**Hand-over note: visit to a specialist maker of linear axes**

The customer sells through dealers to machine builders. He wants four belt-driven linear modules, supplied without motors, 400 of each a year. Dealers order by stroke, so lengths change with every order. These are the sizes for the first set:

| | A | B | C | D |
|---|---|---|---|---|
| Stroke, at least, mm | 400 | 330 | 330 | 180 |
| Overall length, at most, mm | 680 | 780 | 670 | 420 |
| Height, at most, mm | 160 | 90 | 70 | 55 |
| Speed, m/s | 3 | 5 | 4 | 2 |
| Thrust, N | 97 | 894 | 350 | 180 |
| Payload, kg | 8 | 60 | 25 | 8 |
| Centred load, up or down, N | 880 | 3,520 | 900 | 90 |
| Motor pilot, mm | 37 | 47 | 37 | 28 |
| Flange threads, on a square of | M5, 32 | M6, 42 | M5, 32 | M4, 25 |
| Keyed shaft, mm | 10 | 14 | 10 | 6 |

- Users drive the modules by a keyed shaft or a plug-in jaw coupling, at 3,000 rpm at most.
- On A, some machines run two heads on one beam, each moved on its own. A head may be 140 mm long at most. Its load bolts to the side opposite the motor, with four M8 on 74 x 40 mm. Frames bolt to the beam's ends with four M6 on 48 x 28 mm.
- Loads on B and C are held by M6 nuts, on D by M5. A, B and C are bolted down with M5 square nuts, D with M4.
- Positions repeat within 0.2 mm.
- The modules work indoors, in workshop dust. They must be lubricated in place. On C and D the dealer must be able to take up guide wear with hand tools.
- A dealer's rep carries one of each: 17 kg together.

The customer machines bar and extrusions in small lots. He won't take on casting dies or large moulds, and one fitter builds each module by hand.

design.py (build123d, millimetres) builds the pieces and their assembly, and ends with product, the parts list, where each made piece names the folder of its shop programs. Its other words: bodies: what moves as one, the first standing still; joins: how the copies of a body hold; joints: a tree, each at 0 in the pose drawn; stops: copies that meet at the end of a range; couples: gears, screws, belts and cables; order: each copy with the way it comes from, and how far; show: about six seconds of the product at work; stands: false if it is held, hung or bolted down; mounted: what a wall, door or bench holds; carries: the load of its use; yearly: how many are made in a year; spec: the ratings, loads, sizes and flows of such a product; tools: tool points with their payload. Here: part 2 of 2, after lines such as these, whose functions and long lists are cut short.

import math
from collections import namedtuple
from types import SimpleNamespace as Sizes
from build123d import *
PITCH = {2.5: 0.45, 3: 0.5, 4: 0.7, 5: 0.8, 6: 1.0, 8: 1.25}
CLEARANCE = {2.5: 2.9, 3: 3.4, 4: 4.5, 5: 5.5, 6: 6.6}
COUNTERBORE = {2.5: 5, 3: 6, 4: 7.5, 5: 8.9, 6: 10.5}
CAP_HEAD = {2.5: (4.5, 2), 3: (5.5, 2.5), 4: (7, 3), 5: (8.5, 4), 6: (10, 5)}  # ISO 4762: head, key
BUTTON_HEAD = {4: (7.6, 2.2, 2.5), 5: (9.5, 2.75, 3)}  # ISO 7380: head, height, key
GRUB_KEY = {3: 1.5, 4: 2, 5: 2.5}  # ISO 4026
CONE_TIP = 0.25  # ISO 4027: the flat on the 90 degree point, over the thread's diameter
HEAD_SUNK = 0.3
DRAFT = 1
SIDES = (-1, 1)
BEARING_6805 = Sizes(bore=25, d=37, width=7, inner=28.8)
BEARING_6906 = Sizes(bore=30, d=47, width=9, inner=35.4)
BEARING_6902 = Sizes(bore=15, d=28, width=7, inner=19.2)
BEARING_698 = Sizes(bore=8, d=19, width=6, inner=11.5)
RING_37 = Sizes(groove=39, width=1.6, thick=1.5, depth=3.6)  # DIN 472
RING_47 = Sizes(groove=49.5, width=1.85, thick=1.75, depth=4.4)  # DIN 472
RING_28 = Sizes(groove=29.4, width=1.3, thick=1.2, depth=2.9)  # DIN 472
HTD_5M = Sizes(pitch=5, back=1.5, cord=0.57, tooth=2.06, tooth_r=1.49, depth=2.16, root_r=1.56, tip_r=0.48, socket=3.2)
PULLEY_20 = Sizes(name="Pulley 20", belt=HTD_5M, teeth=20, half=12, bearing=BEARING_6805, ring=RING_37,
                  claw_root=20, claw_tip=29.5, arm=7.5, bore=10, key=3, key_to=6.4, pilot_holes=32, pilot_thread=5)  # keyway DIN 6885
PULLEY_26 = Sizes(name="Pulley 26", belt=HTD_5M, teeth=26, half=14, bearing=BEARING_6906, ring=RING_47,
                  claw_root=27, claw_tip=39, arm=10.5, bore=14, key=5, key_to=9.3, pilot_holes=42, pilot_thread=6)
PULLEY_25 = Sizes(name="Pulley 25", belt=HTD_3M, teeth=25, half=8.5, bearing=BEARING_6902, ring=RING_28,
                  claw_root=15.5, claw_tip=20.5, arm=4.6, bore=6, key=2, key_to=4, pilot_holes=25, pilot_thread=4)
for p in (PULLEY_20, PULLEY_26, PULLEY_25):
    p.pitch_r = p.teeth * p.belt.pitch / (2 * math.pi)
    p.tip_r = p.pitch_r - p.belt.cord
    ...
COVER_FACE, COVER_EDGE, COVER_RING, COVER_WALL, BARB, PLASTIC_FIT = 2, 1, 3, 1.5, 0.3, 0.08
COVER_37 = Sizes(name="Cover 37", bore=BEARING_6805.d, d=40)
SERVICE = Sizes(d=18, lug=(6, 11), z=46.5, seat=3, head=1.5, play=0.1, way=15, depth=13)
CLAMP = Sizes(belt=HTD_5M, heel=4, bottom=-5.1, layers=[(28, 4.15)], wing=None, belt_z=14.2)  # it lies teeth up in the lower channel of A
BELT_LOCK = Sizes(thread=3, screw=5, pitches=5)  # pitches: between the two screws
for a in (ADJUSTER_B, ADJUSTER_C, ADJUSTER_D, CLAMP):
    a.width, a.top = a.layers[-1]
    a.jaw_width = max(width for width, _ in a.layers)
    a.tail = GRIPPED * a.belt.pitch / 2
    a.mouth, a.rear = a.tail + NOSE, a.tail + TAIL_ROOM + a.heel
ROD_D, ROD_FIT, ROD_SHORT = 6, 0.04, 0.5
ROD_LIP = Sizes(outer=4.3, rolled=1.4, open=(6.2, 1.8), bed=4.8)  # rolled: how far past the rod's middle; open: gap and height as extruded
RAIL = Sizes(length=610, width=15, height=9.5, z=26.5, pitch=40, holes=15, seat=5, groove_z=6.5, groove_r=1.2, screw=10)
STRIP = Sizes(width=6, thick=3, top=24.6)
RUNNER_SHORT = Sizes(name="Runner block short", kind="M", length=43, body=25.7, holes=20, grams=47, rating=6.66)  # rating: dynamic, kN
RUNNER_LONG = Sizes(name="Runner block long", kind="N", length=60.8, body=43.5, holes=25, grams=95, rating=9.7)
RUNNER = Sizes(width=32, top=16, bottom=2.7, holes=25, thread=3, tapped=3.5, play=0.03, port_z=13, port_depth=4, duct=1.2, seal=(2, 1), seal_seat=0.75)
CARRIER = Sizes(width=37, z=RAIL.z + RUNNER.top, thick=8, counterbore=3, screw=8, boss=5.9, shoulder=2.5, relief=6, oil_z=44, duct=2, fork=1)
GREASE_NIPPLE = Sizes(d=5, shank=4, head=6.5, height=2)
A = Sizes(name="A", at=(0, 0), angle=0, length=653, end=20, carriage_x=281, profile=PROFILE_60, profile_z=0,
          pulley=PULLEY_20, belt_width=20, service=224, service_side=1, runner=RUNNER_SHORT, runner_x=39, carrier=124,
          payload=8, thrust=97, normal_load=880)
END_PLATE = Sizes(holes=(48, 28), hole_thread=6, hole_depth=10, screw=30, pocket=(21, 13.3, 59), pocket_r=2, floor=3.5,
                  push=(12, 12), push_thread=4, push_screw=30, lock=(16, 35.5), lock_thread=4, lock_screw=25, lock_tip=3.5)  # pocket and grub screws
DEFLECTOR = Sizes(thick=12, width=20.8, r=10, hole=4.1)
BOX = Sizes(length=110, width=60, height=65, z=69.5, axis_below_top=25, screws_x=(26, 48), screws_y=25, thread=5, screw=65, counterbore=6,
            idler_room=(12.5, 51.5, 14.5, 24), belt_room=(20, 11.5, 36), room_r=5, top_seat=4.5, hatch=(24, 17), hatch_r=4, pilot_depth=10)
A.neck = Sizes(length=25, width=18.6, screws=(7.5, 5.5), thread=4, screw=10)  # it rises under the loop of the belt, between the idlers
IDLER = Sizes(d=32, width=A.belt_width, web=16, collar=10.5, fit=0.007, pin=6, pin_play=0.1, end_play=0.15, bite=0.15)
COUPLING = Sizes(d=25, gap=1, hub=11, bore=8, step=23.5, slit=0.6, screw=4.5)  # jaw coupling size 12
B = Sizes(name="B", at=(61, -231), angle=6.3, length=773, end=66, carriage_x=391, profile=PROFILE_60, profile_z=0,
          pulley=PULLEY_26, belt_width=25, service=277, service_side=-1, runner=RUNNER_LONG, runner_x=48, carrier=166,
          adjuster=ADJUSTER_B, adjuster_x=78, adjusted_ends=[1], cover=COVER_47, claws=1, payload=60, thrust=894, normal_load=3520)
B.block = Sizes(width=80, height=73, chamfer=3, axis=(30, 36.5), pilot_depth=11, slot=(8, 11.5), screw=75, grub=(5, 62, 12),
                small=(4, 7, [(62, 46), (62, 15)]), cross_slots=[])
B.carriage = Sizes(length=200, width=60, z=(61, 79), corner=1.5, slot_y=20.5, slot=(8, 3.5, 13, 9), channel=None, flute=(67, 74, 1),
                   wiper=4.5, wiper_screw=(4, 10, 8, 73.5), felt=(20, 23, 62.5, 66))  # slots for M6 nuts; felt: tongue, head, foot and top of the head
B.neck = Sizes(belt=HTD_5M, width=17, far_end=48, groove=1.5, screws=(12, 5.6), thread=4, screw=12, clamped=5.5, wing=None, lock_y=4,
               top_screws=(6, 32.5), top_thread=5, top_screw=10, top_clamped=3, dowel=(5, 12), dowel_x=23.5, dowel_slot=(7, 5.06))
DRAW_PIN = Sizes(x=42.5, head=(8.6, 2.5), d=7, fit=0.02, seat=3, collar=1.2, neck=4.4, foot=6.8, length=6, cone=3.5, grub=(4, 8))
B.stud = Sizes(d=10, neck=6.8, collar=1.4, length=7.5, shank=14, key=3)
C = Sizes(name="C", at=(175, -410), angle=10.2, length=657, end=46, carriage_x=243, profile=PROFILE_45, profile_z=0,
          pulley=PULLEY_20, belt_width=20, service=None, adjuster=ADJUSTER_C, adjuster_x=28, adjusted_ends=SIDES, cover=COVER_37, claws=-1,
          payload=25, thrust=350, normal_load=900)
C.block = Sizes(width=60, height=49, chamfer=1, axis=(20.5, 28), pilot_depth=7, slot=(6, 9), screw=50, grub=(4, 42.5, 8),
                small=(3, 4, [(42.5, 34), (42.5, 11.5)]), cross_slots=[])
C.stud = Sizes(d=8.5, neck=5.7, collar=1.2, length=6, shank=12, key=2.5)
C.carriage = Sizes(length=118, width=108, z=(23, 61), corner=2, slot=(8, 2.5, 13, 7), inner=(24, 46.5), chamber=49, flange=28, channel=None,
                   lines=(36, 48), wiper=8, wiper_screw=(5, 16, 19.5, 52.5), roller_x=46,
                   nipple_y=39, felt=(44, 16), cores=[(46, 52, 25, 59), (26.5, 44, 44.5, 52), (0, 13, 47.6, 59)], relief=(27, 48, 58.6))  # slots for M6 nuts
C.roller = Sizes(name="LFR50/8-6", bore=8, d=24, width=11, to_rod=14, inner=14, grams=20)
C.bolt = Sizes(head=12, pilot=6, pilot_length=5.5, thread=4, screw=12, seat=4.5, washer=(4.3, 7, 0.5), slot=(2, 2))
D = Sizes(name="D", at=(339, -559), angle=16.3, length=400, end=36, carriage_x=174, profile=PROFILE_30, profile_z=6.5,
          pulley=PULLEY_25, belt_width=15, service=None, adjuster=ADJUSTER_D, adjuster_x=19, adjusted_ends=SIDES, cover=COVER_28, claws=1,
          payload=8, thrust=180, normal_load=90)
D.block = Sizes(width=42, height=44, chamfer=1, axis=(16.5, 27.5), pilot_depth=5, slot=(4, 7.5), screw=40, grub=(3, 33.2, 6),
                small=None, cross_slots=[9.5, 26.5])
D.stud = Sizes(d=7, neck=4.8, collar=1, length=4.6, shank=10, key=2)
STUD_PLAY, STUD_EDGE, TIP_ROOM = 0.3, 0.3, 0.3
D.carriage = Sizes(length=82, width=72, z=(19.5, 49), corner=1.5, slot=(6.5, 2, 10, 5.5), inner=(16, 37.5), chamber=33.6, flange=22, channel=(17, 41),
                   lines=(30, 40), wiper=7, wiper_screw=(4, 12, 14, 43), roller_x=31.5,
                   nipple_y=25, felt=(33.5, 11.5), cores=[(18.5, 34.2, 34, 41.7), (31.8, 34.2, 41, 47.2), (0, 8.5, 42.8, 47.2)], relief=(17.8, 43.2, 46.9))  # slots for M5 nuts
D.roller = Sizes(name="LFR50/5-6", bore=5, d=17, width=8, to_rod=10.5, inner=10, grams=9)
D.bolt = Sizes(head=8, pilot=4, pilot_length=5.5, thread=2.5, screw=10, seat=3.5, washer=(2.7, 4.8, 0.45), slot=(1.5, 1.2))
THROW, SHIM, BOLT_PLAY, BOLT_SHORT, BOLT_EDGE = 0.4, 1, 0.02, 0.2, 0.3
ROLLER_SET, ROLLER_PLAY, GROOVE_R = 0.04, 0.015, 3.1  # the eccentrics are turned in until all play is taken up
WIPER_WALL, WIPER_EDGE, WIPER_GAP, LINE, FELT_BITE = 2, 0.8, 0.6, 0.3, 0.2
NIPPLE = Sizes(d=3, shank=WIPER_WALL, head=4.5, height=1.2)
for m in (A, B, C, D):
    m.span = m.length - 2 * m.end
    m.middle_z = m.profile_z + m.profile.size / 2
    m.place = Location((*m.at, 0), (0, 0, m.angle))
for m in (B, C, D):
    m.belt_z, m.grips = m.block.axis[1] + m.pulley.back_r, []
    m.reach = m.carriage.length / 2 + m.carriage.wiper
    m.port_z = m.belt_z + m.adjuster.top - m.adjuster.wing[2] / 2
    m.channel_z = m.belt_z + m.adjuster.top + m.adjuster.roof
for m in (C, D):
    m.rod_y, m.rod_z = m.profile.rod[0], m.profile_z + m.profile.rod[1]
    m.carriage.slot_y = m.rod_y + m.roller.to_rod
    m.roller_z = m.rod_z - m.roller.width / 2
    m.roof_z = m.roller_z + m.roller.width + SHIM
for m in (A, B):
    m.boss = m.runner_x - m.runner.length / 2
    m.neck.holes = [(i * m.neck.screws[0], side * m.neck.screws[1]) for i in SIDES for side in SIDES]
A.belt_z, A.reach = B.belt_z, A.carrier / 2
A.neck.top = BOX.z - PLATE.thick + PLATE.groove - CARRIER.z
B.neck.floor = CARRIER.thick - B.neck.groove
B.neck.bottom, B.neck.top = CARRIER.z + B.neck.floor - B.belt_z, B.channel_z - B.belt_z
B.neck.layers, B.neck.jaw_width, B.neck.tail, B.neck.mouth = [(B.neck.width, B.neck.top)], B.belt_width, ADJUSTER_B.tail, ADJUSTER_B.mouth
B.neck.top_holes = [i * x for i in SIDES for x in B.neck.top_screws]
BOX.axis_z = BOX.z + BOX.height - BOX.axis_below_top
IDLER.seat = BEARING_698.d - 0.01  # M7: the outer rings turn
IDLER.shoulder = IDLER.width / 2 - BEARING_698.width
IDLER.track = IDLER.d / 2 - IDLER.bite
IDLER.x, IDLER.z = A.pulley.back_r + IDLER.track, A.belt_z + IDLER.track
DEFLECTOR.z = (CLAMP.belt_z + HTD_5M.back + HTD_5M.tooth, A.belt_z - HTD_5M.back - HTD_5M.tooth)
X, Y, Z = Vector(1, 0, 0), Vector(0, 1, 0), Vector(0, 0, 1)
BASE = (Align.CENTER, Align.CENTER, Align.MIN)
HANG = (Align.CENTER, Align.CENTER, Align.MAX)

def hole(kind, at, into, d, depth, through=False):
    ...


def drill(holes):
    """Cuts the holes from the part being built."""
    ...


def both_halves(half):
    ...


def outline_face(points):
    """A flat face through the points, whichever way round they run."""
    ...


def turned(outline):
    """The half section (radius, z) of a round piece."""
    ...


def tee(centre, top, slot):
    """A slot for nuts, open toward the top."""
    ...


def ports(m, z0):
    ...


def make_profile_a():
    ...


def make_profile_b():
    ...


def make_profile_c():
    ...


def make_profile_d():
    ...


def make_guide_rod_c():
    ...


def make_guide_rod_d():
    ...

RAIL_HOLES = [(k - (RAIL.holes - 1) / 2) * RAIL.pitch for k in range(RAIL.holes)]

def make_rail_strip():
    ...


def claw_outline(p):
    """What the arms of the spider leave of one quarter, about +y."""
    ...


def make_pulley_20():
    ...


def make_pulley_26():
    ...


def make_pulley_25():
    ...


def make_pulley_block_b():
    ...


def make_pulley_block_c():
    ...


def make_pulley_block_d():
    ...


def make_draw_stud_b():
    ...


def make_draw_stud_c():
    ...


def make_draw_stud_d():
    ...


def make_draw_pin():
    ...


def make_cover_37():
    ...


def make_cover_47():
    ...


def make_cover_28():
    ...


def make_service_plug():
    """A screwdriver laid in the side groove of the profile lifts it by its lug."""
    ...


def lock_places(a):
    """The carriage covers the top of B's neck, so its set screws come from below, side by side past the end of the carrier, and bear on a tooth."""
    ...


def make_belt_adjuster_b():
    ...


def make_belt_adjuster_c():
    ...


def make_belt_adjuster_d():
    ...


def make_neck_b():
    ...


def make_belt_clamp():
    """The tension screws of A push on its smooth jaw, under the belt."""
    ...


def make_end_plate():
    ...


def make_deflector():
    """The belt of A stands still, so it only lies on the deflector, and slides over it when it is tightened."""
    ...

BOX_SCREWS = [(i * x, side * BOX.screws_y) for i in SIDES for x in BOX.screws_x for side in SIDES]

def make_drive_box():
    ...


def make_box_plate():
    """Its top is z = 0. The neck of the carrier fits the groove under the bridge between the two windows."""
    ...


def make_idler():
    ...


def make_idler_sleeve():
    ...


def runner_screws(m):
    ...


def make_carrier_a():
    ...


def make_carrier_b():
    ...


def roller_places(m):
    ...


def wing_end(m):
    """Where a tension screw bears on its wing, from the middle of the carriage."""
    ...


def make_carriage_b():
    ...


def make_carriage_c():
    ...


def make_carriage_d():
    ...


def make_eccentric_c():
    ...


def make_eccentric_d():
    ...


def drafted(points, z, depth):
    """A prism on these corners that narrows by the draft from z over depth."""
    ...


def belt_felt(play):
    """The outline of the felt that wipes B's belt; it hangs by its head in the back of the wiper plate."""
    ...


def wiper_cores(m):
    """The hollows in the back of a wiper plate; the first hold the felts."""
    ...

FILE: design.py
def wiper_plate(m):
    """Its back lies at z = 0; x runs across the module and y up."""
    c = m.carriage
    low, top = c.z
    d, _, screw_y, screw_z = c.wiper_screw
    openings = [tee(side * c.slot_y, top, c.slot) for side in SIDES]
    if m is not B:
        y, z, rod = m.profile.size / 2 + WIPER_GAP, m.profile_z + m.profile.size + WIPER_GAP, m.rod_y + ROD_D / 2 + WIPER_GAP
        belt = [(c.channel[0] / 2, z), (c.channel[0] / 2, c.channel[1]), (0, c.channel[1])] if c.channel else [(0, z)]
        # its legs pass the rods, so that it lifts off for the tension screws and for new felts
        openings.append(both_halves([(0, 0), (rod, 0), (rod, m.rod_z + 1.5), (y, m.rod_z + ROD_LIP.bed), (y, z), *belt]))
    with BuildPart() as part:
        with BuildSketch():
            with Locations((0, (low + top) / 2)):
                RectangleRounded(c.width, top - low, c.corner)
        extrude(amount=c.wiper, taper=DRAFT)
        chamfer(part.faces().sort_by(Axis.Z)[-1].edges(), WIPER_EDGE)
        for opening in openings:
            add(drafted(opening, c.wiper, -c.wiper), mode=Mode.SUBTRACT)
        add(wiper_cores(m), mode=Mode.SUBTRACT)
        if m is not B:
            with Locations(*[(side * c.nipple_y, m.rod_z, c.wiper) for side in SIDES]):
                Hole(NIPPLE.d / 2)
        with Locations(*[(side * screw_y, screw_z, c.wiper) for side in SIDES]):
            CounterBoreHole(CLEARANCE[d] / 2, BUTTON_HEAD[d][0] / 2 + 0.2, BUTTON_HEAD[d][1] + 0.1)
    return part.part


def make_wiper_plate_b():
    return wiper_plate(B)


def make_wiper_plate_c():
    return wiper_plate(C)


def make_wiper_plate_d():
    return wiper_plate(D)


def felt(m):
    """The rod's axis is its origin. It soaks up the oil from the nipple and lays it on the rod."""
    c = m.carriage
    start = m.profile.size / 2 + WIPER_GAP - m.rod_y
    with BuildPart() as part:
        with BuildSketch():
            with Locations((start, 0)):
                Rectangle(c.felt[0] - m.rod_y - start - 0.1, c.felt[1] - 0.2, align=(Align.MIN, Align.CENTER))
            Circle(ROD_D / 2 - FELT_BITE, mode=Mode.SUBTRACT)
        extrude(amount=c.wiper - WIPER_WALL)
    return part.part


def make_felt_b():
    with BuildPart() as part:
        extrude(outline_face(belt_felt(0)), B.carriage.wiper - WIPER_WALL)
    return part.part


def make_felt_c():
    return felt(C)


def make_felt_d():
    return felt(D)


# ---------------------------------------------------------------- belts
class Run:
    """A belt's pitch line in x and z, from a start and a heading. The teeth are on its right.
    Moves are (length,) for a straight and (radius, degrees) for a bend, positive to the right."""

    def __init__(self, start, heading, moves):
        self.legs, self.length = [], 0
        at, heading = complex(*start), math.radians(heading)
        for move in moves:
            length, curve = (move[0], 0) if len(move) == 1 else (move[0] * math.radians(abs(move[1])), -math.copysign(1, move[1]) / move[0])
            self.legs.append((self.length, at, heading, curve))
            at, heading = self.walk(at, heading, curve, length)
            self.length += length

    @staticmethod
    def walk(at, heading, curve, s):
        way = complex(math.cos(heading), math.sin(heading))
        turn = complex(math.cos(curve * s), math.sin(curve * s))
        return at + (way * (turn - 1) / (1j * curve) if curve else way * s), heading + curve * s

    def point(self, s, depth=0.0, ahead=0.0):
        """The point at s, moved toward the teeth by depth and along the tangent by ahead."""
        first, *leg = max((leg for leg in self.legs if leg[0] <= max(s, 0)), key=lambda leg: leg[0])
        at, heading = self.walk(*leg, s - first)
        at += complex(math.cos(heading), math.sin(heading)) * complex(ahead, -depth)
        return Vector(at.real, 0, at.imag)


def edge(a, middle, b):
    straight = (middle - a).cross(b - a).length < 1e-4 * (b - a).length
    return Edge.make_line(a, b) if straight else Edge.make_three_point_arc(a, middle, b)


def teeth_of(run, belt, first):
    return [first + k * belt.pitch for k in range(int((run.length - first - belt.pitch / 2) / belt.pitch + 1e-6) + 1)]


def belt_section(run, belt, first):
    r, land, back = belt.tooth_r, belt.cord, belt.cord - belt.back
    centre = land + belt.tooth - r
    ends = [leg[0] for leg in run.legs] + [run.length]
    edges = [edge(*(run.point(s, back) for s in (a, (a + b) / 2, b))) for a, b in zip(ends, ends[1:])]
    edges.append(Edge.make_line(run.point(run.length, back), run.point(run.length, land)))
    last = run.length
    for s in reversed(teeth_of(run, belt, first)):
        edges += [edge(*(run.point(t, land) for t in (last, (last + s + r) / 2, s + r))),
                  Edge.make_line(run.point(s + r, land), run.point(s, centre, r)),
                  Edge.make_three_point_arc(run.point(s, centre, r), run.point(s, centre + r), run.point(s, centre, -r)),
                  Edge.make_line(run.point(s, centre, -r), run.point(s - r, land))]
        last = s - r
    edges += [edge(*(run.point(t, land) for t in (last, last / 2, 0))), Edge.make_line(run.point(0, land), run.point(0, back))]
    return Face(Wire(edges))


def belt_between(m):
    """The open belt of B, C or D, from the far end of the carriage round both pulleys to its near end, cut to whole teeth."""
    p = m.pulley
    x, z = m.block.axis
    centres, wrap = m.length - 2 * x, math.pi * p.pitch_r
    held = 2 * centres + 2 * wrap - 2 * m.adjuster_x
    m.grip_x = (2 * centres + 2 * wrap - round(held / p.belt.pitch) * p.belt.pitch) / 2
    gap = m.grip_x - m.adjuster.tail
    return Run((m.carriage_x + gap, z + p.pitch_r), 0, [(m.length - x - m.carriage_x - gap,), (p.pitch_r, 180), (centres,), (p.pitch_r, 180), (m.carriage_x - gap - x,)])


def omega_run():
    """The belt of A: from one clamp round a deflector, under an idler, over the pulley, and the same in mirror, cut to whole teeth."""
    belt, (low, high) = HTD_5M, DEFLECTOR.z
    lift, under = belt.cord + belt.tooth, IDLER.track + belt.back - belt.cord
    r, turn_x, rise = DEFLECTOR.r + lift, A.end - DEFLECTOR.thick + DEFLECTOR.r, BOX.axis_z - IDLER.z
    end = [(r, 90), (high - low - 2 * DEFLECTOR.r,), (r, 90)]
    loop = [(under, -90), (rise,), (A.pulley.pitch_r, 180), (rise,), (under, -90)]
    between = [*end, (A.carriage_x - IDLER.x - turn_x,), *loop, (A.length - turn_x - A.carriage_x - IDLER.x,), *end]
    fixed, lower = Run((0, 0), 0, between).length, END_PLATE.push_screw + 2 + CLAMP.mouth - turn_x
    lower = (math.ceil((fixed + 2 * lower) / belt.pitch) * belt.pitch - fixed) / 2
    CLAMP.x = turn_x + lower
    return Run((CLAMP.x + CLAMP.tail, low - lift), 180, [(lower + CLAMP.tail,), *between, (lower + CLAMP.tail,)])


for m in (B, C, D):
    m.run = belt_between(m)
A.run = omega_run()
B.neck.rear = B.grip_x + B.neck.far_end


def open_belt(m):
    belt = m.pulley.belt
    with BuildPart() as part:
        extrude(belt_section(m.run, belt, belt.pitch / 2), m.belt_width / 2, dir=Y, both=True, clean=False)
    return part.part


def omega_belt(mode):
    """A's one belt, from clamp to clamp over the pulley. What lies between the idlers travels with the box and the rest stands,
    so the two are entered apart, and meet end to end"""
    belt = open_belt(A)
    with BuildPart() as part:
        add(belt)
        with Locations((A.carriage_x, 0, A.middle_z)):
            Box(2 * IDLER.x, BOX.width, BOX.z + BOX.height, align=BASE, mode=mode)
    return part.part


# ---------------------------------------------------------------- bought parts
def socket(key, top, depth):
    add(Solid.extrude(outline_face([(key / math.sqrt(3) * math.cos(k * math.pi / 3), key / math.sqrt(3) * math.sin(k * math.pi / 3)) for k in range(6)]),
                      -Z * depth).moved(Pos(0, 0, top)), mode=Mode.SUBTRACT)


def screw(standard, d, length):
    flat = CONE_TIP * d / 2 if standard == "ISO4027" else 0.4 * d
    tip = [(0, -length), (flat, -length), (d / 2, d / 2 - flat - length)]
    with BuildPart() as part:
        if standard == "ISO4762":
            head, key = CAP_HEAD[d]
            revolve(turned(tip + [(d / 2, 0), (head / 2, 0), (head / 2, 0.9 * d), (0.45 * head, d), (0, d)]), Axis.Z)
            socket(key, d, 0.55 * d)
        elif standard == "ISO7380":
            head, height, key = BUTTON_HEAD[d]
            revolve(turned(tip + [(d / 2, 0), (head / 2, 0), (head / 2, 0.15 * height), (0.4 * head, 0.65 * height), (0.22 * head, height), (0, height)]), Axis.Z)
            socket(key, height, 0.7 * height)
        else:
            revolve(turned(tip + [(d / 2, 0), (0, 0)]), Axis.Z)
            socket(GRUB_KEY[d], 0, d / 2)
    return part.part


def ring(bore, d, width, z=0.0):
    with BuildPart() as part:
        with BuildSketch(Plane.XY.offset(z)):
            Circle(d / 2)
            if bore:
                Circle(bore / 2, mode=Mode.SUBTRACT)
        extrude(amount=width)
    return part.part


def retaining_ring(s):
    r = s.groove / 2
    with BuildPart() as part:
        with BuildSketch():
            Circle(r)
            with Locations((0.15 * s.depth, 0)):
                Circle(r - 0.85 * s.depth, mode=Mode.SUBTRACT)
            with PolarLocations(r - 0.85 * s.depth, 2, -18, 72):
                Circle(0.6 * s.depth)
                Circle(0.28 * s.depth, mode=Mode.SUBTRACT)
            with Locations((r, 0)):
                Rectangle(r, 0.25 * r, mode=Mode.SUBTRACT)
        extrude(amount=s.thick)
    return part.part


def rail_section(play):
    with BuildSketch() as section:
        with Locations((0, -play)):
            Rectangle(RAIL.width + 2 * play, RAIL.height + 2 * play, align=(Align.CENTER, Align.MIN))
        with Locations(*[(side * RAIL.width / 2, RAIL.groove_z) for side in SIDES]):
            Circle(RAIL.groove_r - play, mode=Mode.SUBTRACT)
    return Plane.YZ * section.sketch


def ball_rail():
    section = rail_section(0)
    with BuildPart() as part:
        extrude(section, RAIL.length / 2, both=True)
        with Locations(*[(x, 0, RAIL.height) for x in RAIL_HOLES]):
            CounterBoreHole(1.75, COUNTERBORE[RUNNER.thread] / 2, RAIL.height - RAIL.seat)
    return part.part


def runner_threads(s):
    return [(i * s.holes / 2, side * RUNNER.holes / 2) for i in SIDES for side in SIDES]


def runner_block(s):
    """Its lubrication port looks toward -x, and leads through the end cap to the balls on both flanks of the rail."""
    section, (bore, cord) = rail_section(RUNNER.play), RUNNER.seal
    port, flank = Vector(-s.length / 2, 0, RUNNER.port_z), RAIL.width / 2 + RUNNER.duct
    with BuildPart() as part:
        with Locations((0, 0, RUNNER.bottom)):
            Box(s.body, RUNNER.width, RUNNER.top - RUNNER.bottom, align=BASE)
            Box(s.length, RUNNER.width - 1, RUNNER.top - RUNNER.bottom - 0.5, align=BASE)
        extrude(section, s.length, both=True, mode=Mode.SUBTRACT)
        with Locations(*[(x, y, RUNNER.top) for x, y in runner_threads(s)]):
            Hole(RUNNER.thread / 2, RUNNER.tapped)
        drill([hole("flat", port, X, bore + 2 * cord + 0.2, RUNNER.seal_seat), hole("flat", port, X, bore, RUNNER.port_depth)])
        with BuildSketch(Plane.YZ.offset(port.X + RUNNER.port_depth - RUNNER.duct / 2)):
            with Locations((0, (RUNNER.port_z + RAIL.groove_z) / 2)):
                Rectangle(2 * flank + RUNNER.duct, RUNNER.port_z - RAIL.groove_z + RUNNER.duct)
                Rectangle(2 * flank - RUNNER.duct, RUNNER.port_z - RAIL.groove_z - RUNNER.duct, mode=Mode.SUBTRACT)
        extrude(amount=RUNNER.duct, mode=Mode.SUBTRACT)
    return part.part


def port_seal():
    bore, cord = RUNNER.seal
    with BuildPart() as part:
        Torus((bore + cord) / 2, cord / 2)
    return part.part


def roller_ring(s):
    with BuildPart() as part:
        with BuildSketch(Plane.XZ):
            with Locations((s.inner / 2 + ROLLER_PLAY, s.width / 2)):
                Rectangle((s.d - s.inner) / 2 - ROLLER_PLAY, s.width - 0.4, align=(Align.MIN, Align.CENTER))
            with Locations((s.to_rod - ROD_D / 2 + ROLLER_SET + GROOVE_R, s.width / 2)):
                Circle(GROOVE_R, mode=Mode.SUBTRACT)
        revolve(axis=Axis.Z)
    return part.part


def drive_in_nipple(n):
    r, head, top = n.d / 2, n.head / 2, n.height
    crest = r + PLASTIC_FIT / 2
    barbs = [p for z in (-n.shank, -n.shank / 2) for p in ((r - 0.1, z), (crest, z + 0.4), (crest, z + 0.9), (r - 0.1, z + 0.9))]
    with BuildPart() as part:
        revolve(turned([(0, -n.shank), *barbs, (r, 0), (head, 0), (head, top / 2), (r, top), (r / 2, top / 2), (0, top / 2)]), Axis.Z)
    return part.part


def spider():
    p = A.pulley
    with BuildPart() as part:
        with BuildSketch(Plane.XY.offset(p.claw_root)):
            with PolarLocations(0, 2, 45, 180):
                Rectangle(COUPLING.d, p.arm + PLASTIC_FIT)
            Circle(p.claw_d / 2, mode=Mode.INTERSECT)
            Circle(COUPLING.bore / 2, mode=Mode.SUBTRACT)
        extrude(amount=p.claw_tip - p.claw_root + COUPLING.gap)
    return part.part


def coupling_hub():
    p, c = A.pulley, COUPLING
    root = p.claw_tip + c.gap
    with BuildPart() as part:
        revolve(turned([(c.bore / 2, root), (c.d / 2, root), (c.d / 2, root + 3), (c.step / 2, root + 3), (c.step / 2, root + 4), (c.d / 2, root + 4),
                        (c.d / 2, root + c.hub - 0.6), (c.d / 2 - 0.6, root + c.hub), (c.bore / 2, root + c.hub)]), Axis.Z)
        with BuildSketch(Plane.XY.offset(root)):
            with PolarLocations(0, 2, 90):
                add(outline_face(claw_outline(p)))
            Circle(c.d / 2, mode=Mode.INTERSECT)
        extrude(amount=p.claw_root - p.claw_tip)
        with BuildSketch(Plane.XY.offset(root + 4)):
            Rectangle(c.d, c.slit, align=(Align.MAX, Align.CENTER))
            with Locations(Rot(0, 0, 20)):
                Rectangle(c.bore / 2 + 1.2, 2, align=(Align.MIN, Align.CENTER))
        extrude(amount=c.hub, mode=Mode.SUBTRACT)
        with Locations(Plane((-8, c.d / 2, root + 7.5), z_dir=Y)):
            Cylinder(c.screw / 2, 6, align=HANG, mode=Mode.SUBTRACT)
    return part.part


# ---------------------------------------------------------------- where every copy stands, and the order of assembly
places, bodies = {}, {"frames": []}
joins, joints, stops, couples, order = [], [], [], [], []


def put(m, piece, at, body="frames"):
    """Enters a copy at a place in its module and gives its name."""
    places.setdefault(piece, []).append(m.place * at)
    name = f"{piece}-{len(places[piece])}"
    bodies.setdefault(body, []).append(name)
    return name


def facing(at, way, x_dir=None):
    return Plane(origin=Vector(at), x_dir=x_dir, z_dir=way).location


def point(m, at):
    return list((m.place * Pos(Vector(at))).position)


def direction(m, way):
    return list(way.rotate(Axis.Z, m.angle))


def step(m, copies, way, travel):
    return {"put": copies if isinstance(copies, list) else [copies], "from": direction(m, way), "travel": travel}


def group(name, first, steps):
    return {"group": name, "steps": [{"put": [first]}, *steps]}


def fasten(m, kind, d, length, seats, way, body="frames"):
    """Screws whose heads look along way, and the step that puts them in. All without a lock washer get medium thread locker."""
    return step(m, [put(m, f"{kind} M{d}x{length}", facing(at, way), body) for at in seats], way, length + 2)


def hinge(m, name, on, at, axis):
    joints.append({"name": name, "type": "hinge", "on": on, "moves": name, "at": point(m, at), "axis": direction(m, axis)})


def slide(m, ends, stoppers):
    """The module's axis; it ends where the slider meets the end plates or pulley blocks. The user's controller stops short of these."""
    name = f"axis {m.name}"
    m.range = [m.end + m.reach - m.carriage_x, m.length - m.end - m.reach - m.carriage_x]
    joints.append({"name": name, "type": "slide", "on": "frames", "moves": f"carriage {m.name}", "at": point(m, (m.carriage_x, 0, m.middle_z)),
                   "axis": direction(m, X), "range": m.range})
    stops.extend({"joint": name, "at": at, "between": [a, b]} for at, a, b in zip(m.range, stoppers, ends))


def at_end(m, i):
    """Where the piece at the near (-1) or far (1) end stands: x runs inward from its outer face."""
    return Location() if i < 0 else Location((m.length, 0, 0), (0, 0, 180))


def end_x(m, i, inward):
    return inward if i < 0 else m.length - inward


def in_mesh(m, centre, toward):
    """The direction from a pulley's centre to the belt tooth that lies nearest to toward."""
    belt = m.pulley.belt
    return min((m.run.point(s) - centre for s in teeth_of(m.run, belt, belt.pitch / 2)), key=lambda v: (v - toward).length)


def fit_pulley(m, name, on, centre, gap_way, claws, housing):
    """A pulley with its bearings and rings. Gives its name, its place, the group built aside and the steps into the housing."""
    p = m.pulley
    at = facing(centre, claws * Y, gap_way)
    wheel = put(m, p.name, at, name)
    hinge(m, name, on, centre, Y)
    pressing, rings = [], []
    for side in SIDES:
        seat = facing(centre + side * p.half * Y, side * Y)
        inner, outer = put(m, f"Inner ring {p.bearing.d}", seat, name), put(m, f"Outer ring {p.bearing.d}", seat, on)
        clip = put(m, f"Retaining ring {p.bearing.d}", facing(centre + side * p.seat_end * Y, side * Y, X), on)
        joins.extend([[inner, wheel, "press"], [clip, housing, "snap"]])
        pressing.append(step(m, [inner, outer], side * Y, p.claw_tip))
        rings.append(step(m, clip, side * Y, 20))
    return wheel, at, [rings[0], group(name, wheel, pressing), step(m, "@" + name, Y, 90), rings[1]]


def fit_cover(m, c, at, way, housing, body="frames"):
    name = put(m, c.name, facing(at, way), body)
    joins.append([name, housing, "press"])
    return step(m, name, way, 10)


def fit_profile(m):
    """The profile with its rail or its rods."""
    m.beam = put(m, f"Profile {m.name}", Pos(m.end, 0, m.profile_z))
    order.append(step(m, m.beam, Z, 20) if order else {"put": [m.beam]})
    if m.profile.rod:
        m.rods = [put(m, f"Guide rod {m.name}", Pos(m.end + ROD_SHORT, side * m.rod_y, m.rod_z)) for side in SIDES]
        joins.extend([rod, m.beam, "crimp"] for rod in m.rods)  # a rod is laid between the open lips, which are then rolled down on it
        order.extend(step(m, rod, side * Y, 10) for side, rod in zip(SIDES, m.rods))
    else:
        order.append(step(m, put(m, "Rail strip", Pos(m.length / 2, 0, STRIP.top)), -X, m.span + 5))
        order.append(step(m, put(m, "Ball rail", Pos(m.length / 2, 0, RAIL.z)), Z, 40))
        order.append(fasten(m, "Cap screw", RUNNER.thread, RAIL.screw, [(m.length / 2 + x, 0, RAIL.z + RAIL.seat) for x in RAIL_HOLES], Z) | {"travel": 45})


def fit_plug(m):
    way = m.service_side * Y
    plug = put(m, "Service plug", facing(Vector(m.end + m.service, 0, SERVICE.z) + way * (m.profile.size / 2 - SERVICE.seat), way, X))
    joins.append([plug, m.beam, "press"])
    order.append(step(m, plug, way, 10))


def fit_carrier(m, body):
    """The carrier, and the steps that put its runner blocks and its nipple on. The blocks are pushed against boss and shoulder before they are screwed tight."""
    x, way = m.carriage_x, m.service_side * Y
    carrier = put(m, f"Carrier {m.name}", Pos(x, 0, CARRIER.z), body)
    nipple = put(m, "Grease nipple", facing(Vector(x, 0, CARRIER.oil_z) + CARRIER.width / 2 * way, way), body)
    joins.append([nipple, carrier, "press"])
    steps = [step(m, nipple, way, 10)]
    for i, side_name in zip(SIDES, ("near", "far")):
        name = f"{side_name} runner {m.name}"
        block = put(m, m.runner.name, facing((x + i * m.runner_x, 0, RAIL.z), Z, i * X), body)
        seal = put(m, "Port seal", facing((x + i * (m.boss + RUNNER.seal_seat / 2), 0, RAIL.z + RUNNER.port_z), X), body)
        steps += [group(name, block, [step(m, seal, -i * X, 5)]), step(m, "@" + name, i * X, m.carrier / 2)]
    seats = [(x + u, v, CARRIER.z + CARRIER.thick - CARRIER.counterbore) for u, v in runner_screws(m)]
    return carrier, steps + [fasten(m, "Cap screw", RUNNER.thread, CARRIER.screw, seats, Z, body) | {"travel": 30}]


def thread_belt(names):
    """A belt is threaded bare; each end is then pressed sideways into its adjuster or clamp, which is drawn out for that and slid home again."""
    order.append({"put": names, "in_place": "threaded"})


def build_a(m=A):
    x, body, p, e = m.carriage_x, "carriage A", m.pulley, END_PLATE
    fit_profile(m)

    # the drive box with its pulley and idlers
    box = m.tool = put(m, "Drive box", Pos(x, 0, BOX.z), body)
    centre = Vector(x, 0, BOX.axis_z)
    gap_way = in_mesh(m, centre, Vector(10, 0, 12))
    wheel, at, box_steps = fit_pulley(m, "pulley A", body, centre, gap_way, -1, box)
    idlers = []
    for i, name in zip(SIDES, ("near idler A", "far idler A")):
        middle = Vector(x + i * IDLER.x, 0, IDLER.z)
        idler = put(m, "Idler", facing(middle, Y), name)
        pin = put(m, "Idler pin", facing(middle - BOX.width / 2 * Y, Y), body)
        hinge(m, name, body, middle, Y)
        idlers.append((name, idler))
        sleeve, steps = put(m, "Idler sleeve", facing(middle, Y), body), []
        for side in SIDES:
            seat = facing(middle + side * IDLER.shoulder * Y, side * Y)
            inner, outer = put(m, "Inner ring 19", seat, body), put(m, "Outer ring 19", seat, name)
            joins.extend([[outer, idler, "press"], [inner, sleeve, "press"]])
            steps.append(step(m, [inner, outer], side * Y, 15))
        steps.insert(1, step(m, idler, Y, 30))
        joins.append([pin, box, "press"])
        box_steps += [group(name, sleeve, steps), step(m, "@" + name, -Z, 30), step(m, pin, -Y, BOX.width + 5)]

    # The slider, the box and the belt. The box is screwed down once the belt runs through it and through the plate's windows.
    carrier, steps = fit_carrier(m, body)
    n = m.neck
    order.extend([group("slider A", carrier, steps), step(m, "@slider A", -X, x + m.reach), step(m, put(m, "Box plate", Pos(x, 0, BOX.z), body), Z, 10),
                  fasten(m, "Cap screw", n.thread, n.screw, [(x + u, v, BOX.z) for u, v in n.holes], Z, body),
                  group("box A", box, box_steps), step(m, "@box A", Z, 30)])
    order.extend(step(m, put(m, "Belt clamp", at_end(m, i) * facing((CLAMP.x, 0, CLAMP.belt_z), -Z, -X)), i * X, CLAMP.x + CLAMP.rear) for i in SIDES)
    belt, loop = put(m, "Belt A", Location()), put(m, "Belt loop A", Location(), body)
    thread_belt([belt, loop])
    order.append(fasten(m, "Cap screw", BOX.thread, BOX.screw, [(x + u, v, BOX.z + BOX.height - BOX.counterbore) for u, v in BOX_SCREWS], Z, body))

    # deflectors, end plates and tension screws
    ends = []
    for i in SIDES:
        ends.append(put(m, "End plate", at_end(m, i)))
        d = m.profile.thread
        order.extend([step(m, put(m, "Deflector", at_end(m, i) * Pos(m.end, 0, 0)), -Y, 45), step(m, ends[-1], i * X, 25),
                      fasten(m, "Cap screw", d, e.screw, [(end_x(m, i, d + HEAD_SUNK), y, z) for y, z in ports(m, 0)], i * X),
                      *[fasten(m, "Grub screw", e.lock_thread, e.lock_screw, [(end_x(m, i, e.lock[0]), side * (e.lock_tip + e.lock_screw), e.lock[1])], side * Y) | {"travel": 30} for side in SIDES],
                      fasten(m, "Grub screw", e.push_thread, e.push_screw, [(end_x(m, i, CLAMP.x - CLAMP.mouth - e.push_screw), side * e.push[0], e.push[1]) for side in SIDES], i * X) | {"travel": 50}])

    # covers and coupling
    order.extend([fit_cover(m, COVER_37, (x, 0, BOX.z + BOX.height), Z, box, body), fit_cover(m, COVER_37, centre + BOX.width / 2 * Y, Y, box, body)])
    star, hub = put(m, "Coupling spider", at, "pulley A"), put(m, "Coupling hub", at * Rot(0, 0, 180), "pulley A")
    joins.extend([[star, wheel, "press"], [hub, star, "press"]])  # the claws squeeze the spider; in use the hub is clamped on the motor's shaft
    order.extend([step(m, star, -Y, 20), step(m, hub, -Y, 20)])
    fit_plug(m)

    slide(m, ends, [carrier, carrier])
    # The pulley rolls along the standing belt and so moves the box; the idlers run on the belt's back.
    couples.append({"follows": "pulley A", "drive": "axis A", "ratio": -math.degrees(1 / p.pitch_r), "between": [wheel, belt], "belt": loop})
    couples.extend({"follows": name, "drive": "axis A", "between": [idler, belt], "friction": True} for name, idler in idlers)


def fit_grip(m, piece, a, i, body):
    """What holds the near (-1) or far (1) end of a belt, and the step that puts its set screws in."""
    x = m.carriage_x + i * m.grip_x
    m.grips.append(put(m, piece, facing((x, 0, m.belt_z), Z, i * X), body))
    way, z = (-Z, -a.belt.back - a.belt.tooth - BELT_LOCK.screw) if a is B.neck else (Z, BELT_LOCK.screw)
    return m.grips[-1], fasten(m, "Grub screw", BELT_LOCK.thread, BELT_LOCK.screw, [(x + i * u, v, m.belt_z + z) for u, v in lock_places(a)], way, body) | {"travel": 12}


def fit_adjusters(m, body):
    """They go in from the ends of the profile."""
    for i in m.adjusted_ends:
        name = f"{'near' if i < 0 else 'far'} adjuster {m.name}"
        adjuster, locks = fit_grip(m, f"Belt adjuster {m.name}", m.adjuster, i, body)
        order.extend([group(name, adjuster, [locks]), step(m, "@" + name, i * X, abs(end_x(m, i, 0) - m.carriage_x))])


def fit_blocks(m):
    """Both pulley blocks and the belt. The blocks are screwed on last: until then they can be drawn
    back along the belt, so that B's belt ends go in at the open ends of the profile."""
    b, p, d = m.block, m.pulley, m.profile.thread
    m.blocks, wheels, closing = [], [], []
    for i, side_name in zip(SIDES, ("near", "far")):
        block = put(m, f"Pulley block {m.name}", at_end(m, i))
        centre = Vector(end_x(m, i, b.axis[0]), 0, b.axis[1])
        wheel, _, steps = fit_pulley(m, f"{side_name} pulley {m.name}", "frames", centre, in_mesh(m, centre, Vector(i * 0.8, 0, i * 0.6) * p.pitch_r), m.claws, block)
        lower, upper = ports(m, m.profile_z)[:2], ports(m, m.profile_z)[2:]
        grub, grub_x, grub_length = b.grub
        studs = [put(m, f"Draw stud {m.name}", facing((end_x(m, i, m.end), y, z), i * X)) for y, z in upper]
        order.extend([step(m, studs, i * X, m.stud.shank + 2), group(f"{side_name} block {m.name}", block, steps), step(m, f"@{side_name} block {m.name}", i * X, 15)])
        closing += [fasten(m, "Cap screw", d, b.screw, [(end_x(m, i, d + HEAD_SUNK), y, z) for y, z in lower], i * X),
                    *[fasten(m, "Cone screw", grub, grub_length, [(end_x(m, i, grub_x), y + side * (m.stud.neck / 2 + TIP_ROOM + grub_length), z)], side * Y) | {"travel": 20}
                      for side, (y, z) in zip(SIDES, upper)]]
        # the claw side stays open where a motor goes
        closing += [fit_cover(m, m.cover, centre + side * b.width / 2 * Y, side * Y, block) for side in SIDES if side != m.claws or i > 0]
        m.blocks.append(block)
        wheels.append(wheel)
    belt = put(m, f"Belt {m.name}", Location())
    thread_belt([belt])
    order.extend(closing)
    couples.extend({"follows": f"{side_name} pulley {m.name}", "drive": f"axis {m.name}", "ratio": math.degrees(1 / p.pitch_r), "between": [wheel, grip], "belt": belt}
                   for side_name, wheel, grip in zip(("near", "far"), wheels, m.grips))


def tension_screws(m, i, body):
    a = m.adjuster
    return fasten(m, "Grub screw", a.thread, a.length, [(m.carriage_x + i * (wing_end(m) + a.length), side * a.y, m.port_z) for side in SIDES], i * X, body) | {"travel": 22}


def fit_wiper(m, i, body):
    """A wiper plate with its felts and nipples, put on from above."""
    c, name = m.carriage, f"{'near' if i < 0 else 'far'} wiper {m.name}"
    back = m.carriage_x + i * c.length / 2
    at = facing((back, 0, 0), i * X, i * Y)
    wiper = put(m, f"Wiper plate {m.name}", at, body)
    if m is B:
        nipples, felts = [], [put(m, "Felt B", at, body)]
    else:
        nipples = [put(m, "Oil nipple", facing((back + i * c.wiper, side * c.nipple_y, m.rod_z), i * X), body) for side in SIDES]
        felts = [put(m, f"Felt {m.name}", facing((back, side * m.rod_y, m.rod_z), i * X, side * Y), body) for side in SIDES]
    joins.extend([nipple, wiper, "press"] for nipple in nipples)
    order.extend([group(name, wiper, [step(m, nipple, i * X, 8) for nipple in nipples] + [step(m, felts, -i * X, 10)]), step(m, "@" + name, Z, 45)])
    return wiper


def wiper_screws(m, i, body):
    c = m.carriage
    d, length, y, z = c.wiper_screw
    x = m.carriage_x + i * (c.length / 2 + c.wiper - BUTTON_HEAD[d][1] - 0.1)
    screws = fasten(m, "Button screw", d, length, [(x, side * y, z) for side in SIDES], i * X, body)
    return {"put": screws["put"], "path": [direction(m, i * (length + c.wiper) * X), direction(m, 40 * Z)]}


def close_carriage(m, body):
    """The belt is tightened, and the wiper plates go on last."""
    order.extend(tension_screws(m, i, body) for i in m.adjusted_ends)
    wipers = []
    for i in SIDES:
        wipers.append(fit_wiper(m, i, body))
        order.append(wiper_screws(m, i, body))
    slide(m, m.blocks, wipers)


def build_b(m=B):
    x, body, n = m.carriage_x, "carriage B", m.neck
    fit_profile(m)
    carrier, steps = fit_carrier(m, body)
    m.tool = put(m, "Carriage B", Pos(x, 0, 0), body)
    dowels = [put(m, "Dowel", Pos(x + i * n.dowel_x, 0, m.channel_z - n.dowel[1] / 2), body) for i in SIDES]
    neck, locks = fit_grip(m, "Neck B", n, -1, body)
    pins = [put(m, "Draw pin", Pos(x + i * DRAW_PIN.x, 0, CARRIER.z + n.floor), body) for i in SIDES]
    joins.extend([pin, neck, "press"] for pin in dowels + pins)
    top_screws = fasten(m, "Cap screw", n.top_thread, n.top_screw, [(x + u, 0, m.channel_z - n.top_clamped) for u in n.top_holes], -Z, body) | {"travel": 30}
    steps += [group("head B", neck, [step(m, dowels, Z, 10), step(m, pins, Z, 25), step(m, m.tool, Z, 15), top_screws]), step(m, "@head B", Z, 10),
              fasten(m, "Cap screw", n.thread, n.screw, [(x + u, v, CARRIER.z + n.floor - n.clamped) for u, v in n.holes], -Z, body) | {"travel": 25}]
    grub, length = DRAW_PIN.grub
    for side in SIDES:
        seats = [(x + i * DRAW_PIN.x, side * (DRAW_PIN.neck / 2 + TIP_ROOM + length), CARRIER.z + n.floor - DRAW_PIN.cone) for i in SIDES]
        steps.append(fasten(m, "Cone screw", grub, length, seats, side * Y, body) | {"travel": 20})
    order.extend([group("slider B", carrier, [*steps, locks]), step(m, "@slider B", -X, x + m.reach)])
    fit_adjusters(m, body)
    fit_blocks(m)
    close_carriage(m, body)
    fit_plug(m)

def build_roller_module(m):
    x, body, c, b = m.carriage_x, f"carriage {m.name}", m.carriage, m.bolt
    fit_profile(m)
    m.tool = put(m, f"Carriage {m.name}", Pos(x, 0, 0), body)
    steps, rollers = [], []
    for k, (u, v) in enumerate(roller_places(m), 1):
        name, side, throw = f"roller {m.name}{k}", math.copysign(1, v), -math.copysign(1, u)
        seat = Pos(x + u + throw * THROW, v, m.roller_z)
        inner, outer = put(m, f"Roller inner ring {m.name}", seat, body), put(m, f"Roller {m.name}", seat, name)
        shim = put(m, f"Shim {m.name}", Pos(0, 0, m.roller.width) * seat, body)
        hinge(m, name, body, seat.position + m.roller.width / 2 * Z, Z)
        rollers.append({"follows": name, "drive": f"axis {m.name}", "between": [outer, m.rods[side > 0]], "friction": True})
        steps += [step(m, shim, -throw * X, 30), step(m, [inner, outer], -throw * X, 30),
                  step(m, put(m, f"Eccentric {m.name}", facing((x + u, v, m.roller_z), Z, throw * X), body), -Z, 30)]
    seat_z = c.z[1] - c.slot[3] - b.seat
    steps += [step(m, [put(m, f"Lock washer {m.name}", Pos(x + u, v, seat_z), body) for u, v in roller_places(m)], Z, 15),
              fasten(m, "Cap screw", b.thread, b.screw, [(x + u, v, seat_z + b.washer[2]) for u, v in roller_places(m)], Z, body) | {"travel": 25}]
    order.extend([group(f"slider {m.name}", m.tool, steps), step(m, f"@slider {m.name}", -X, x + m.reach)])
    fit_adjusters(m, body)
    fit_blocks(m)
    close_carriage(m, body)
    couples.extend(rollers)


build_a()
build_b()
build_roller_module(C)
build_roller_module(D)

STANDARDS = {"Cap screw": "ISO4762", "Grub screw": "ISO4026", "Cone screw": "ISO4027", "Button screw": "ISO7380"}


def copies(piece, shape):
    return [at * shape for at in places[piece]]


def screws(kind, d, length):
    return copies(f"{kind} M{d}x{length}", screw(STANDARDS[kind], d, length))


if __name__ == "__main__":
    assembly = Compound(children=[
        *copies("Profile A", make_profile_a()),  # Profile A
        *copies("Profile B", make_profile_b()),  # Profile B
        *copies("Profile C", make_profile_c()),  # Profile C
        *copies("Profile D", make_profile_d()),  # Profile D
        *copies("Guide rod C", make_guide_rod_c()),  # Guide rod C
        *copies("Guide rod D", make_guide_rod_d()),  # Guide rod D
        *copies("Rail strip", make_rail_strip()),  # Rail strip
        *copies("End plate", make_end_plate()),  # End plate
        *copies("Deflector", make_deflector()),  # Deflector
        *copies("Belt clamp", make_belt_clamp()),  # Belt clamp
        *copies("Drive box", make_drive_box()),  # Drive box
        *copies("Box plate", make_box_plate()),  # Box plate
        *copies("Carrier A", make_carrier_a()),  # Carrier A
        *copies("Idler", make_idler()),  # Idler
        *copies("Idler sleeve", make_idler_sleeve()),  # Idler sleeve
        *copies("Pulley 20", make_pulley_20()),  # Pulley 20
        *copies("Pulley 26", make_pulley_26()),  # Pulley 26
        *copies("Pulley 25", make_pulley_25()),  # Pulley 25
        *copies("Pulley block B", make_pulley_block_b()),  # Pulley block B
        *copies("Pulley block C", make_pulley_block_c()),  # Pulley block C
        *copies("Pulley block D", make_pulley_block_d()),  # Pulley block D
        *copies("Carrier B", make_carrier_b()),  # Carrier B
        *copies("Neck B", make_neck_b()),  # Neck B
        *copies("Carriage B", make_carriage_b()),  # Carriage B
        *copies("Carriage C", make_carriage_c()),  # Carriage C
        *copies("Carriage D", make_carriage_d()),  # Carriage D
        *copies("Draw stud B", make_draw_stud_b()),  # Draw stud B
        *copies("Draw stud C", make_draw_stud_c()),  # Draw stud C
        *copies("Draw stud D", make_draw_stud_d()),  # Draw stud D
        *copies("Draw pin", make_draw_pin()),  # Draw pin
        *copies("Belt adjuster B", make_belt_adjuster_b()),  # Belt adjuster B
        *copies("Belt adjuster C", make_belt_adjuster_c()),  # Belt adjuster C
        *copies("Belt adjuster D", make_belt_adjuster_d()),  # Belt adjuster D
        *copies("Eccentric C", make_eccentric_c()),  # Eccentric C
        *copies("Eccentric D", make_eccentric_d()),  # Eccentric D
        *copies("Wiper plate B", make_wiper_plate_b()),  # Wiper plate B
        *copies("Wiper plate C", make_wiper_plate_c()),  # Wiper plate C
        *copies("Wiper plate D", make_wiper_plate_d()),  # Wiper plate D
        *copies("Felt B", make_felt_b()),  # Felt B
        *copies("Felt C", make_felt_c()),  # Felt C
        *copies("Felt D", make_felt_d()),  # Felt D
        *copies("Cover 37", make_cover_37()),  # Cover 37
        *copies("Cover 47", make_cover_47()),  # Cover 47
        *copies("Cover 28", make_cover_28()),  # Cover 28
        *copies("Service plug", make_service_plug()),  # Service plug
        *copies("Belt A", omega_belt(Mode.SUBTRACT)),  # Belt A
        *copies("Belt loop A", omega_belt(Mode.INTERSECT)),  # Belt loop A
        *copies("Belt B", open_belt(B)),  # Belt B
        *copies("Belt C", open_belt(C)),  # Belt C
        *copies("Belt D", open_belt(D)),  # Belt D
        *copies("Ball rail", ball_rail()),  # Ball rail
        *copies("Runner block short", runner_block(RUNNER_SHORT)),  # Runner block short
        *copies("Runner block long", runner_block(RUNNER_LONG)),  # Runner block long
        *copies("Port seal", port_seal()),  # Port seal
        *copies("Dowel", ring(0, *B.neck.dowel)),  # Dowel
        *copies("Roller C", roller_ring(C.roller)),  # Roller C
        *copies("Roller D", roller_ring(D.roller)),  # Roller D
        *copies("Roller inner ring C", ring(C.roller.bore, C.roller.inner, C.roller.width)),  # Roller inner ring C
        *copies("Roller inner ring D", ring(D.roller.bore, D.roller.inner, D.roller.width)),  # Roller inner ring D
        *copies("Shim C", ring(C.roller.bore, C.roller.inner, SHIM)),  # Shim C
        *copies("Shim D", ring(D.roller.bore, D.roller.inner, SHIM)),  # Shim D
        *copies("Lock washer C", ring(*C.bolt.washer)),  # Lock washer C
        *copies("Lock washer D", ring(*D.bolt.washer)),  # Lock washer D
        *copies("Inner ring 37", ring(BEARING_6805.bore, BEARING_6805.inner, BEARING_6805.width)),  # Inner ring 37
        *copies("Outer ring 37", ring(BEARING_6805.inner + 0.2, BEARING_6805.d, BEARING_6805.width)),  # Outer ring 37
        *copies("Inner ring 47", ring(BEARING_6906.bore, BEARING_6906.inner, BEARING_6906.width)),  # Inner ring 47
        *copies("Outer ring 47", ring(BEARING_6906.inner + 0.2, BEARING_6906.d, BEARING_6906.width)),  # Outer ring 47
        *copies("Inner ring 28", ring(BEARING_6902.bore, BEARING_6902.inner, BEARING_6902.width)),  # Inner ring 28
        *copies("Outer ring 28", ring(BEARING_6902.inner + 0.2, BEARING_6902.d, BEARING_6902.width)),  # Outer ring 28
        *copies("Inner ring 19", ring(BEARING_698.bore, BEARING_698.inner, BEARING_698.width)),  # Inner ring 19
        *copies("Outer ring 19", ring(BEARING_698.inner + 0.2, BEARING_698.d, BEARING_698.width)),  # Outer ring 19
        *copies("Retaining ring 37", retaining_ring(RING_37)),  # Retaining ring 37
        *copies("Retaining ring 47", retaining_ring(RING_47)),  # Retaining ring 47
        *copies("Retaining ring 28", retaining_ring(RING_28)),  # Retaining ring 28
        *copies("Idler pin", ring(0, IDLER.pin, BOX.width)),  # Idler pin
        *copies("Coupling spider", spider()),  # Coupling spider
        *copies("Coupling hub", coupling_hub()),  # Coupling hub
        *copies("Oil nipple", drive_in_nipple(NIPPLE)),  # Oil nipple
        *copies("Grease nipple", drive_in_nipple(GREASE_NIPPLE)),  # Grease nipple
        *screws("Button screw", 4, 10),  # Button screw M4x10
        *screws("Button screw", 4, 12),  # Button screw M4x12
        *screws("Button screw", 5, 16),  # Button screw M5x16
        *screws("Cap screw", 2.5, 10),  # Cap screw M2.5x10
        *screws("Cap screw", 3, 8),  # Cap screw M3x8
        *screws("Cap screw", 3, 10),  # Cap screw M3x10
        *screws("Cap screw", 4, 10),  # Cap screw M4x10
        *screws("Cap screw", 4, 12),  # Cap screw M4x12
        *screws("Cap screw", 4, 40),  # Cap screw M4x40
        *screws("Cap screw", 5, 10),  # Cap screw M5x10
        *screws("Cap screw", 5, 50),  # Cap screw M5x50
        *screws("Cap screw", 5, 65),  # Cap screw M5x65
        *screws("Cap screw", 6, 30),  # Cap screw M6x30
        *screws("Cap screw", 6, 75),  # Cap screw M6x75
        *screws("Cone screw", 3, 6),  # Cone screw M3x6
        *screws("Cone screw", 4, 8),  # Cone screw M4x8
        *screws("Cone screw", 5, 12),  # Cone screw M5x12
        *screws("Grub screw", 3, 5),  # Grub screw M3x5
        *screws("Grub screw", 4, 10),  # Grub screw M4x10
        *screws("Grub screw", 4, 25),  # Grub screw M4x25
        *screws("Grub screw", 4, 30),  # Grub screw M4x30
        *screws("Grub screw", 5, 12),  # Grub screw M5x12
    ])

# ---------------------------------------------------------------- the product
CLEAR, BLACK, PLASTIC = "anodised aluminium", "black anodised", "black plastic"
EXTRUDED, BAR = "aluminium 6063-T6", "aluminium 6061-T6"
MADE = [(EXTRUDED, CLEAR, ["Profile A", "Profile B", "Profile C", "Profile D", "Carriage B", "Carriage C", "Carriage D"]),
        (BAR, BLACK, ["End plate", "Drive box", "Box plate", "Pulley block B", "Pulley block C", "Pulley block D"]),
        (BAR, "aluminium", ["Carrier A", "Carrier B", "Neck B", "Deflector", "Idler", "Belt clamp", "Belt adjuster B", "Belt adjuster C", "Belt adjuster D"]),
        ("steel C45", "zinc steel", ["Pulley 20", "Pulley 26", "Pulley 25"]),
        ("free-cutting steel 11SMnPb30", "zinc steel", ["Eccentric C", "Eccentric D", "Draw stud B", "Draw stud C", "Draw stud D"]),
        ("free-cutting steel 11SMnPb30", "blackened steel", ["Idler sleeve", "Draw pin"]),
        ("mild steel S235", "zinc steel", ["Rail strip"]),
        ("hardened shaft steel", "steel", ["Guide rod C", "Guide rod D"]),
        ("PA6-GF30", PLASTIC, ["Wiper plate B", "Wiper plate C", "Wiper plate D"]),
        ("TPE", PLASTIC, ["Cover 37", "Cover 47", "Cover 28", "Service plug"]),
        ("felt", "white felt", ["Felt B", "Felt C", "Felt D"])]
pieces = {name: {"folder": name.lower().replace(" ", "_"), "material": material, "finish": finish} for material, finish, names in MADE for name in names}

for m in (C, D):
    pieces[f"Profile {m.name}"]["set"] = True

for m, grams in ((A, 62), (B, 149), (C, 104), (D, 28)):
    pieces[f"Belt {m.name}"] = {"bought": f"open timing belt HTD {m.pulley.belt.pitch}M x {m.belt_width}, polyurethane with steel cords, cut to {m.run.length:.0f}",
                                "material": "TPU", "finish": "black rubber", "grams": grams}
pieces["Belt loop A"] = pieces["Belt A"] | {"grams": 13}  # the middle of Belt A, and counted in its length
pieces["Ball rail"] = {"bought": f"ball rail SRS15, {RAIL.length} long", "material": "steel", "finish": "steel", "grams": 589}
for s in (RUNNER_SHORT, RUNNER_LONG):
    pieces[s.name] = {"bought": f"runner block SRS15{s.kind}, dynamic rating {s.rating} kN", "material": "steel", "finish": "steel", "grams": s.grams,
                      "threads": [{"male": False, "d": RUNNER.thread, "pitch": PITCH[RUNNER.thread], "from": [x, y, RUNNER.top], "to": [x, y, RUNNER.top - RUNNER.tapped]}
                                  for x, y in runner_threads(s)]}
for m in (C, D):
    for name, share in ((f"Roller {m.name}", 0.65), (f"Roller inner ring {m.name}", 0.35)):
        pieces[name] = {"bought": f"track roller bearing {m.roller.name} 2Z", "material": "steel", "finish": "steel", "grams": share * m.roller.grams}
    pieces[f"Shim {m.name}"] = {"bought": f"shim washer DIN 988 {m.roller.bore}x{m.roller.inner}x{SHIM}", "material": "steel", "finish": "steel"}
    pieces[f"Lock washer {m.name}"] = {"bought": f"serrated safety washer S{m.bolt.thread}", "material": "spring steel", "finish": "blackened steel"}
for part in ("Inner", "Outer"):
    pieces |= {f"{part} ring 37": {"bought": "BEARING 6805"}, f"{part} ring 28": {"bought": "BEARING 6902"}, f"{part} ring 19": {"bought": "BEARING 698"},
               f"{part} ring 47": {"bought": "ball bearing 61906 2RS, 30 x 47 x 9", "material": "steel", "finish": "steel", "grams": 17 if part == "Inner" else 31}}
for p in (PULLEY_20, PULLEY_26, PULLEY_25):
    pieces[f"Retaining ring {p.bearing.d}"] = {"bought": f"circlip DIN 472 {p.bearing.d}x{p.ring.thick}", "material": "spring steel", "finish": "blackened steel", "flexible": True}
pieces |= {"Idler pin": {"bought": f"ISO2338 {IDLER.pin}x{BOX.width}"},
           "Dowel": {"bought": "ISO2338 {}x{}".format(*B.neck.dowel)},
           "Port seal": {"bought": "ORING {}x{}".format(*RUNNER.seal), "material": "rubber NBR"},
           "Coupling spider": {"bought": "jaw coupling spider, size 12, 98 Shore A", "material": "TPU", "finish": "#c8202c plastic", "grams": 3},
           "Coupling hub": {"bought": "jaw coupling clamping hub, size 12, bore 8", "material": "aluminium", "finish": "aluminium", "grams": 16},
           "Oil nipple": {"bought": "drive-in funnel oil nipple 3 mm, barbed shank", "material": "steel", "finish": "zinc steel", "grams": 0.3},
           "Grease nipple": {"bought": "drive-in funnel grease nipple 5 mm, barbed shank", "material": "steel", "finish": "zinc steel", "grams": 1}}
pieces |= {name: {"bought": f"{standard} {name.split()[-1]}", "finish": "zinc steel"} for name in places for kind, standard in STANDARDS.items() if name.startswith(kind)}
for d, _, length in (m.block.grub for m in (B, C, D)):
    pieces[f"Cone screw M{d}x{length}"] = {"bought": f"cone point set screw ISO 4027 M{d}x{length}", "material": "steel", "finish": "zinc steel",
                                           "threads": [{"male": True, "d": d, "pitch": PITCH[d], "from": [0, 0, 0], "to": [0, 0, (1 - CONE_TIP) * d / 2 - length]}]}


def load_face(m):
    """The middle of the face that the load is bolted to."""
    return (m.carriage_x, BOX.width / 2, BOX.z + BOX.height / 2) if m is A else (m.carriage_x, 0, m.carriage.z[1])


product = {
    "name": "Belt-driven linear modules: omega drive, inner rail, and outer rollers in two sizes",
    "yearly": 400,  # of each module
    "pieces": pieces,
    "bodies": bodies,
    "joins": joins,
    "joints": joints,
    "stops": stops,
    "couples": couples,
    # The modules are sold bare: motor, brake, switches and cables are the user's, so there are no drives and no wiring.
    "tools": [{"on": m.tool, "at": point(m, load_face(m)), "payload_kg": m.payload} for m in (A, B, C, D)],
    "carries": [{"on": [m.tool], "newtons": m.normal_load} for m in (A, B, C, D)],
    # In use A, B and C are bolted down by the slots of their profiles, and D by the cross slots of its blocks.
    "stands": False,
    "mounted": [A.beam, B.beam, C.beam, *D.blocks],
    "order": order,
    "show": [{"move": {"axis A": 235, "axis B": 75, "axis C": 230, "axis D": 105}, "seconds": 1.6},
             {"move": {"axis A": -185, "axis B": -75, "axis C": -120, "axis D": -80}, "seconds": 2.6},
             {"move": {"axis A": 0, "axis B": 0, "axis C": 0, "axis D": 0}, "seconds": 1.6}],
    "spec": {"grams": 15550,
             "loads": [{"joint": f"axis {m.name}", "newtons": m.thrust} for m in (A, B, C, D)],
             "mates": [[housing, f"holes {m.pulley.pilot_holes}"] for m, housing in ((A, A.tool), (B, B.blocks[0]), (C, C.blocks[0]), (D, D.blocks[0]))]},
}
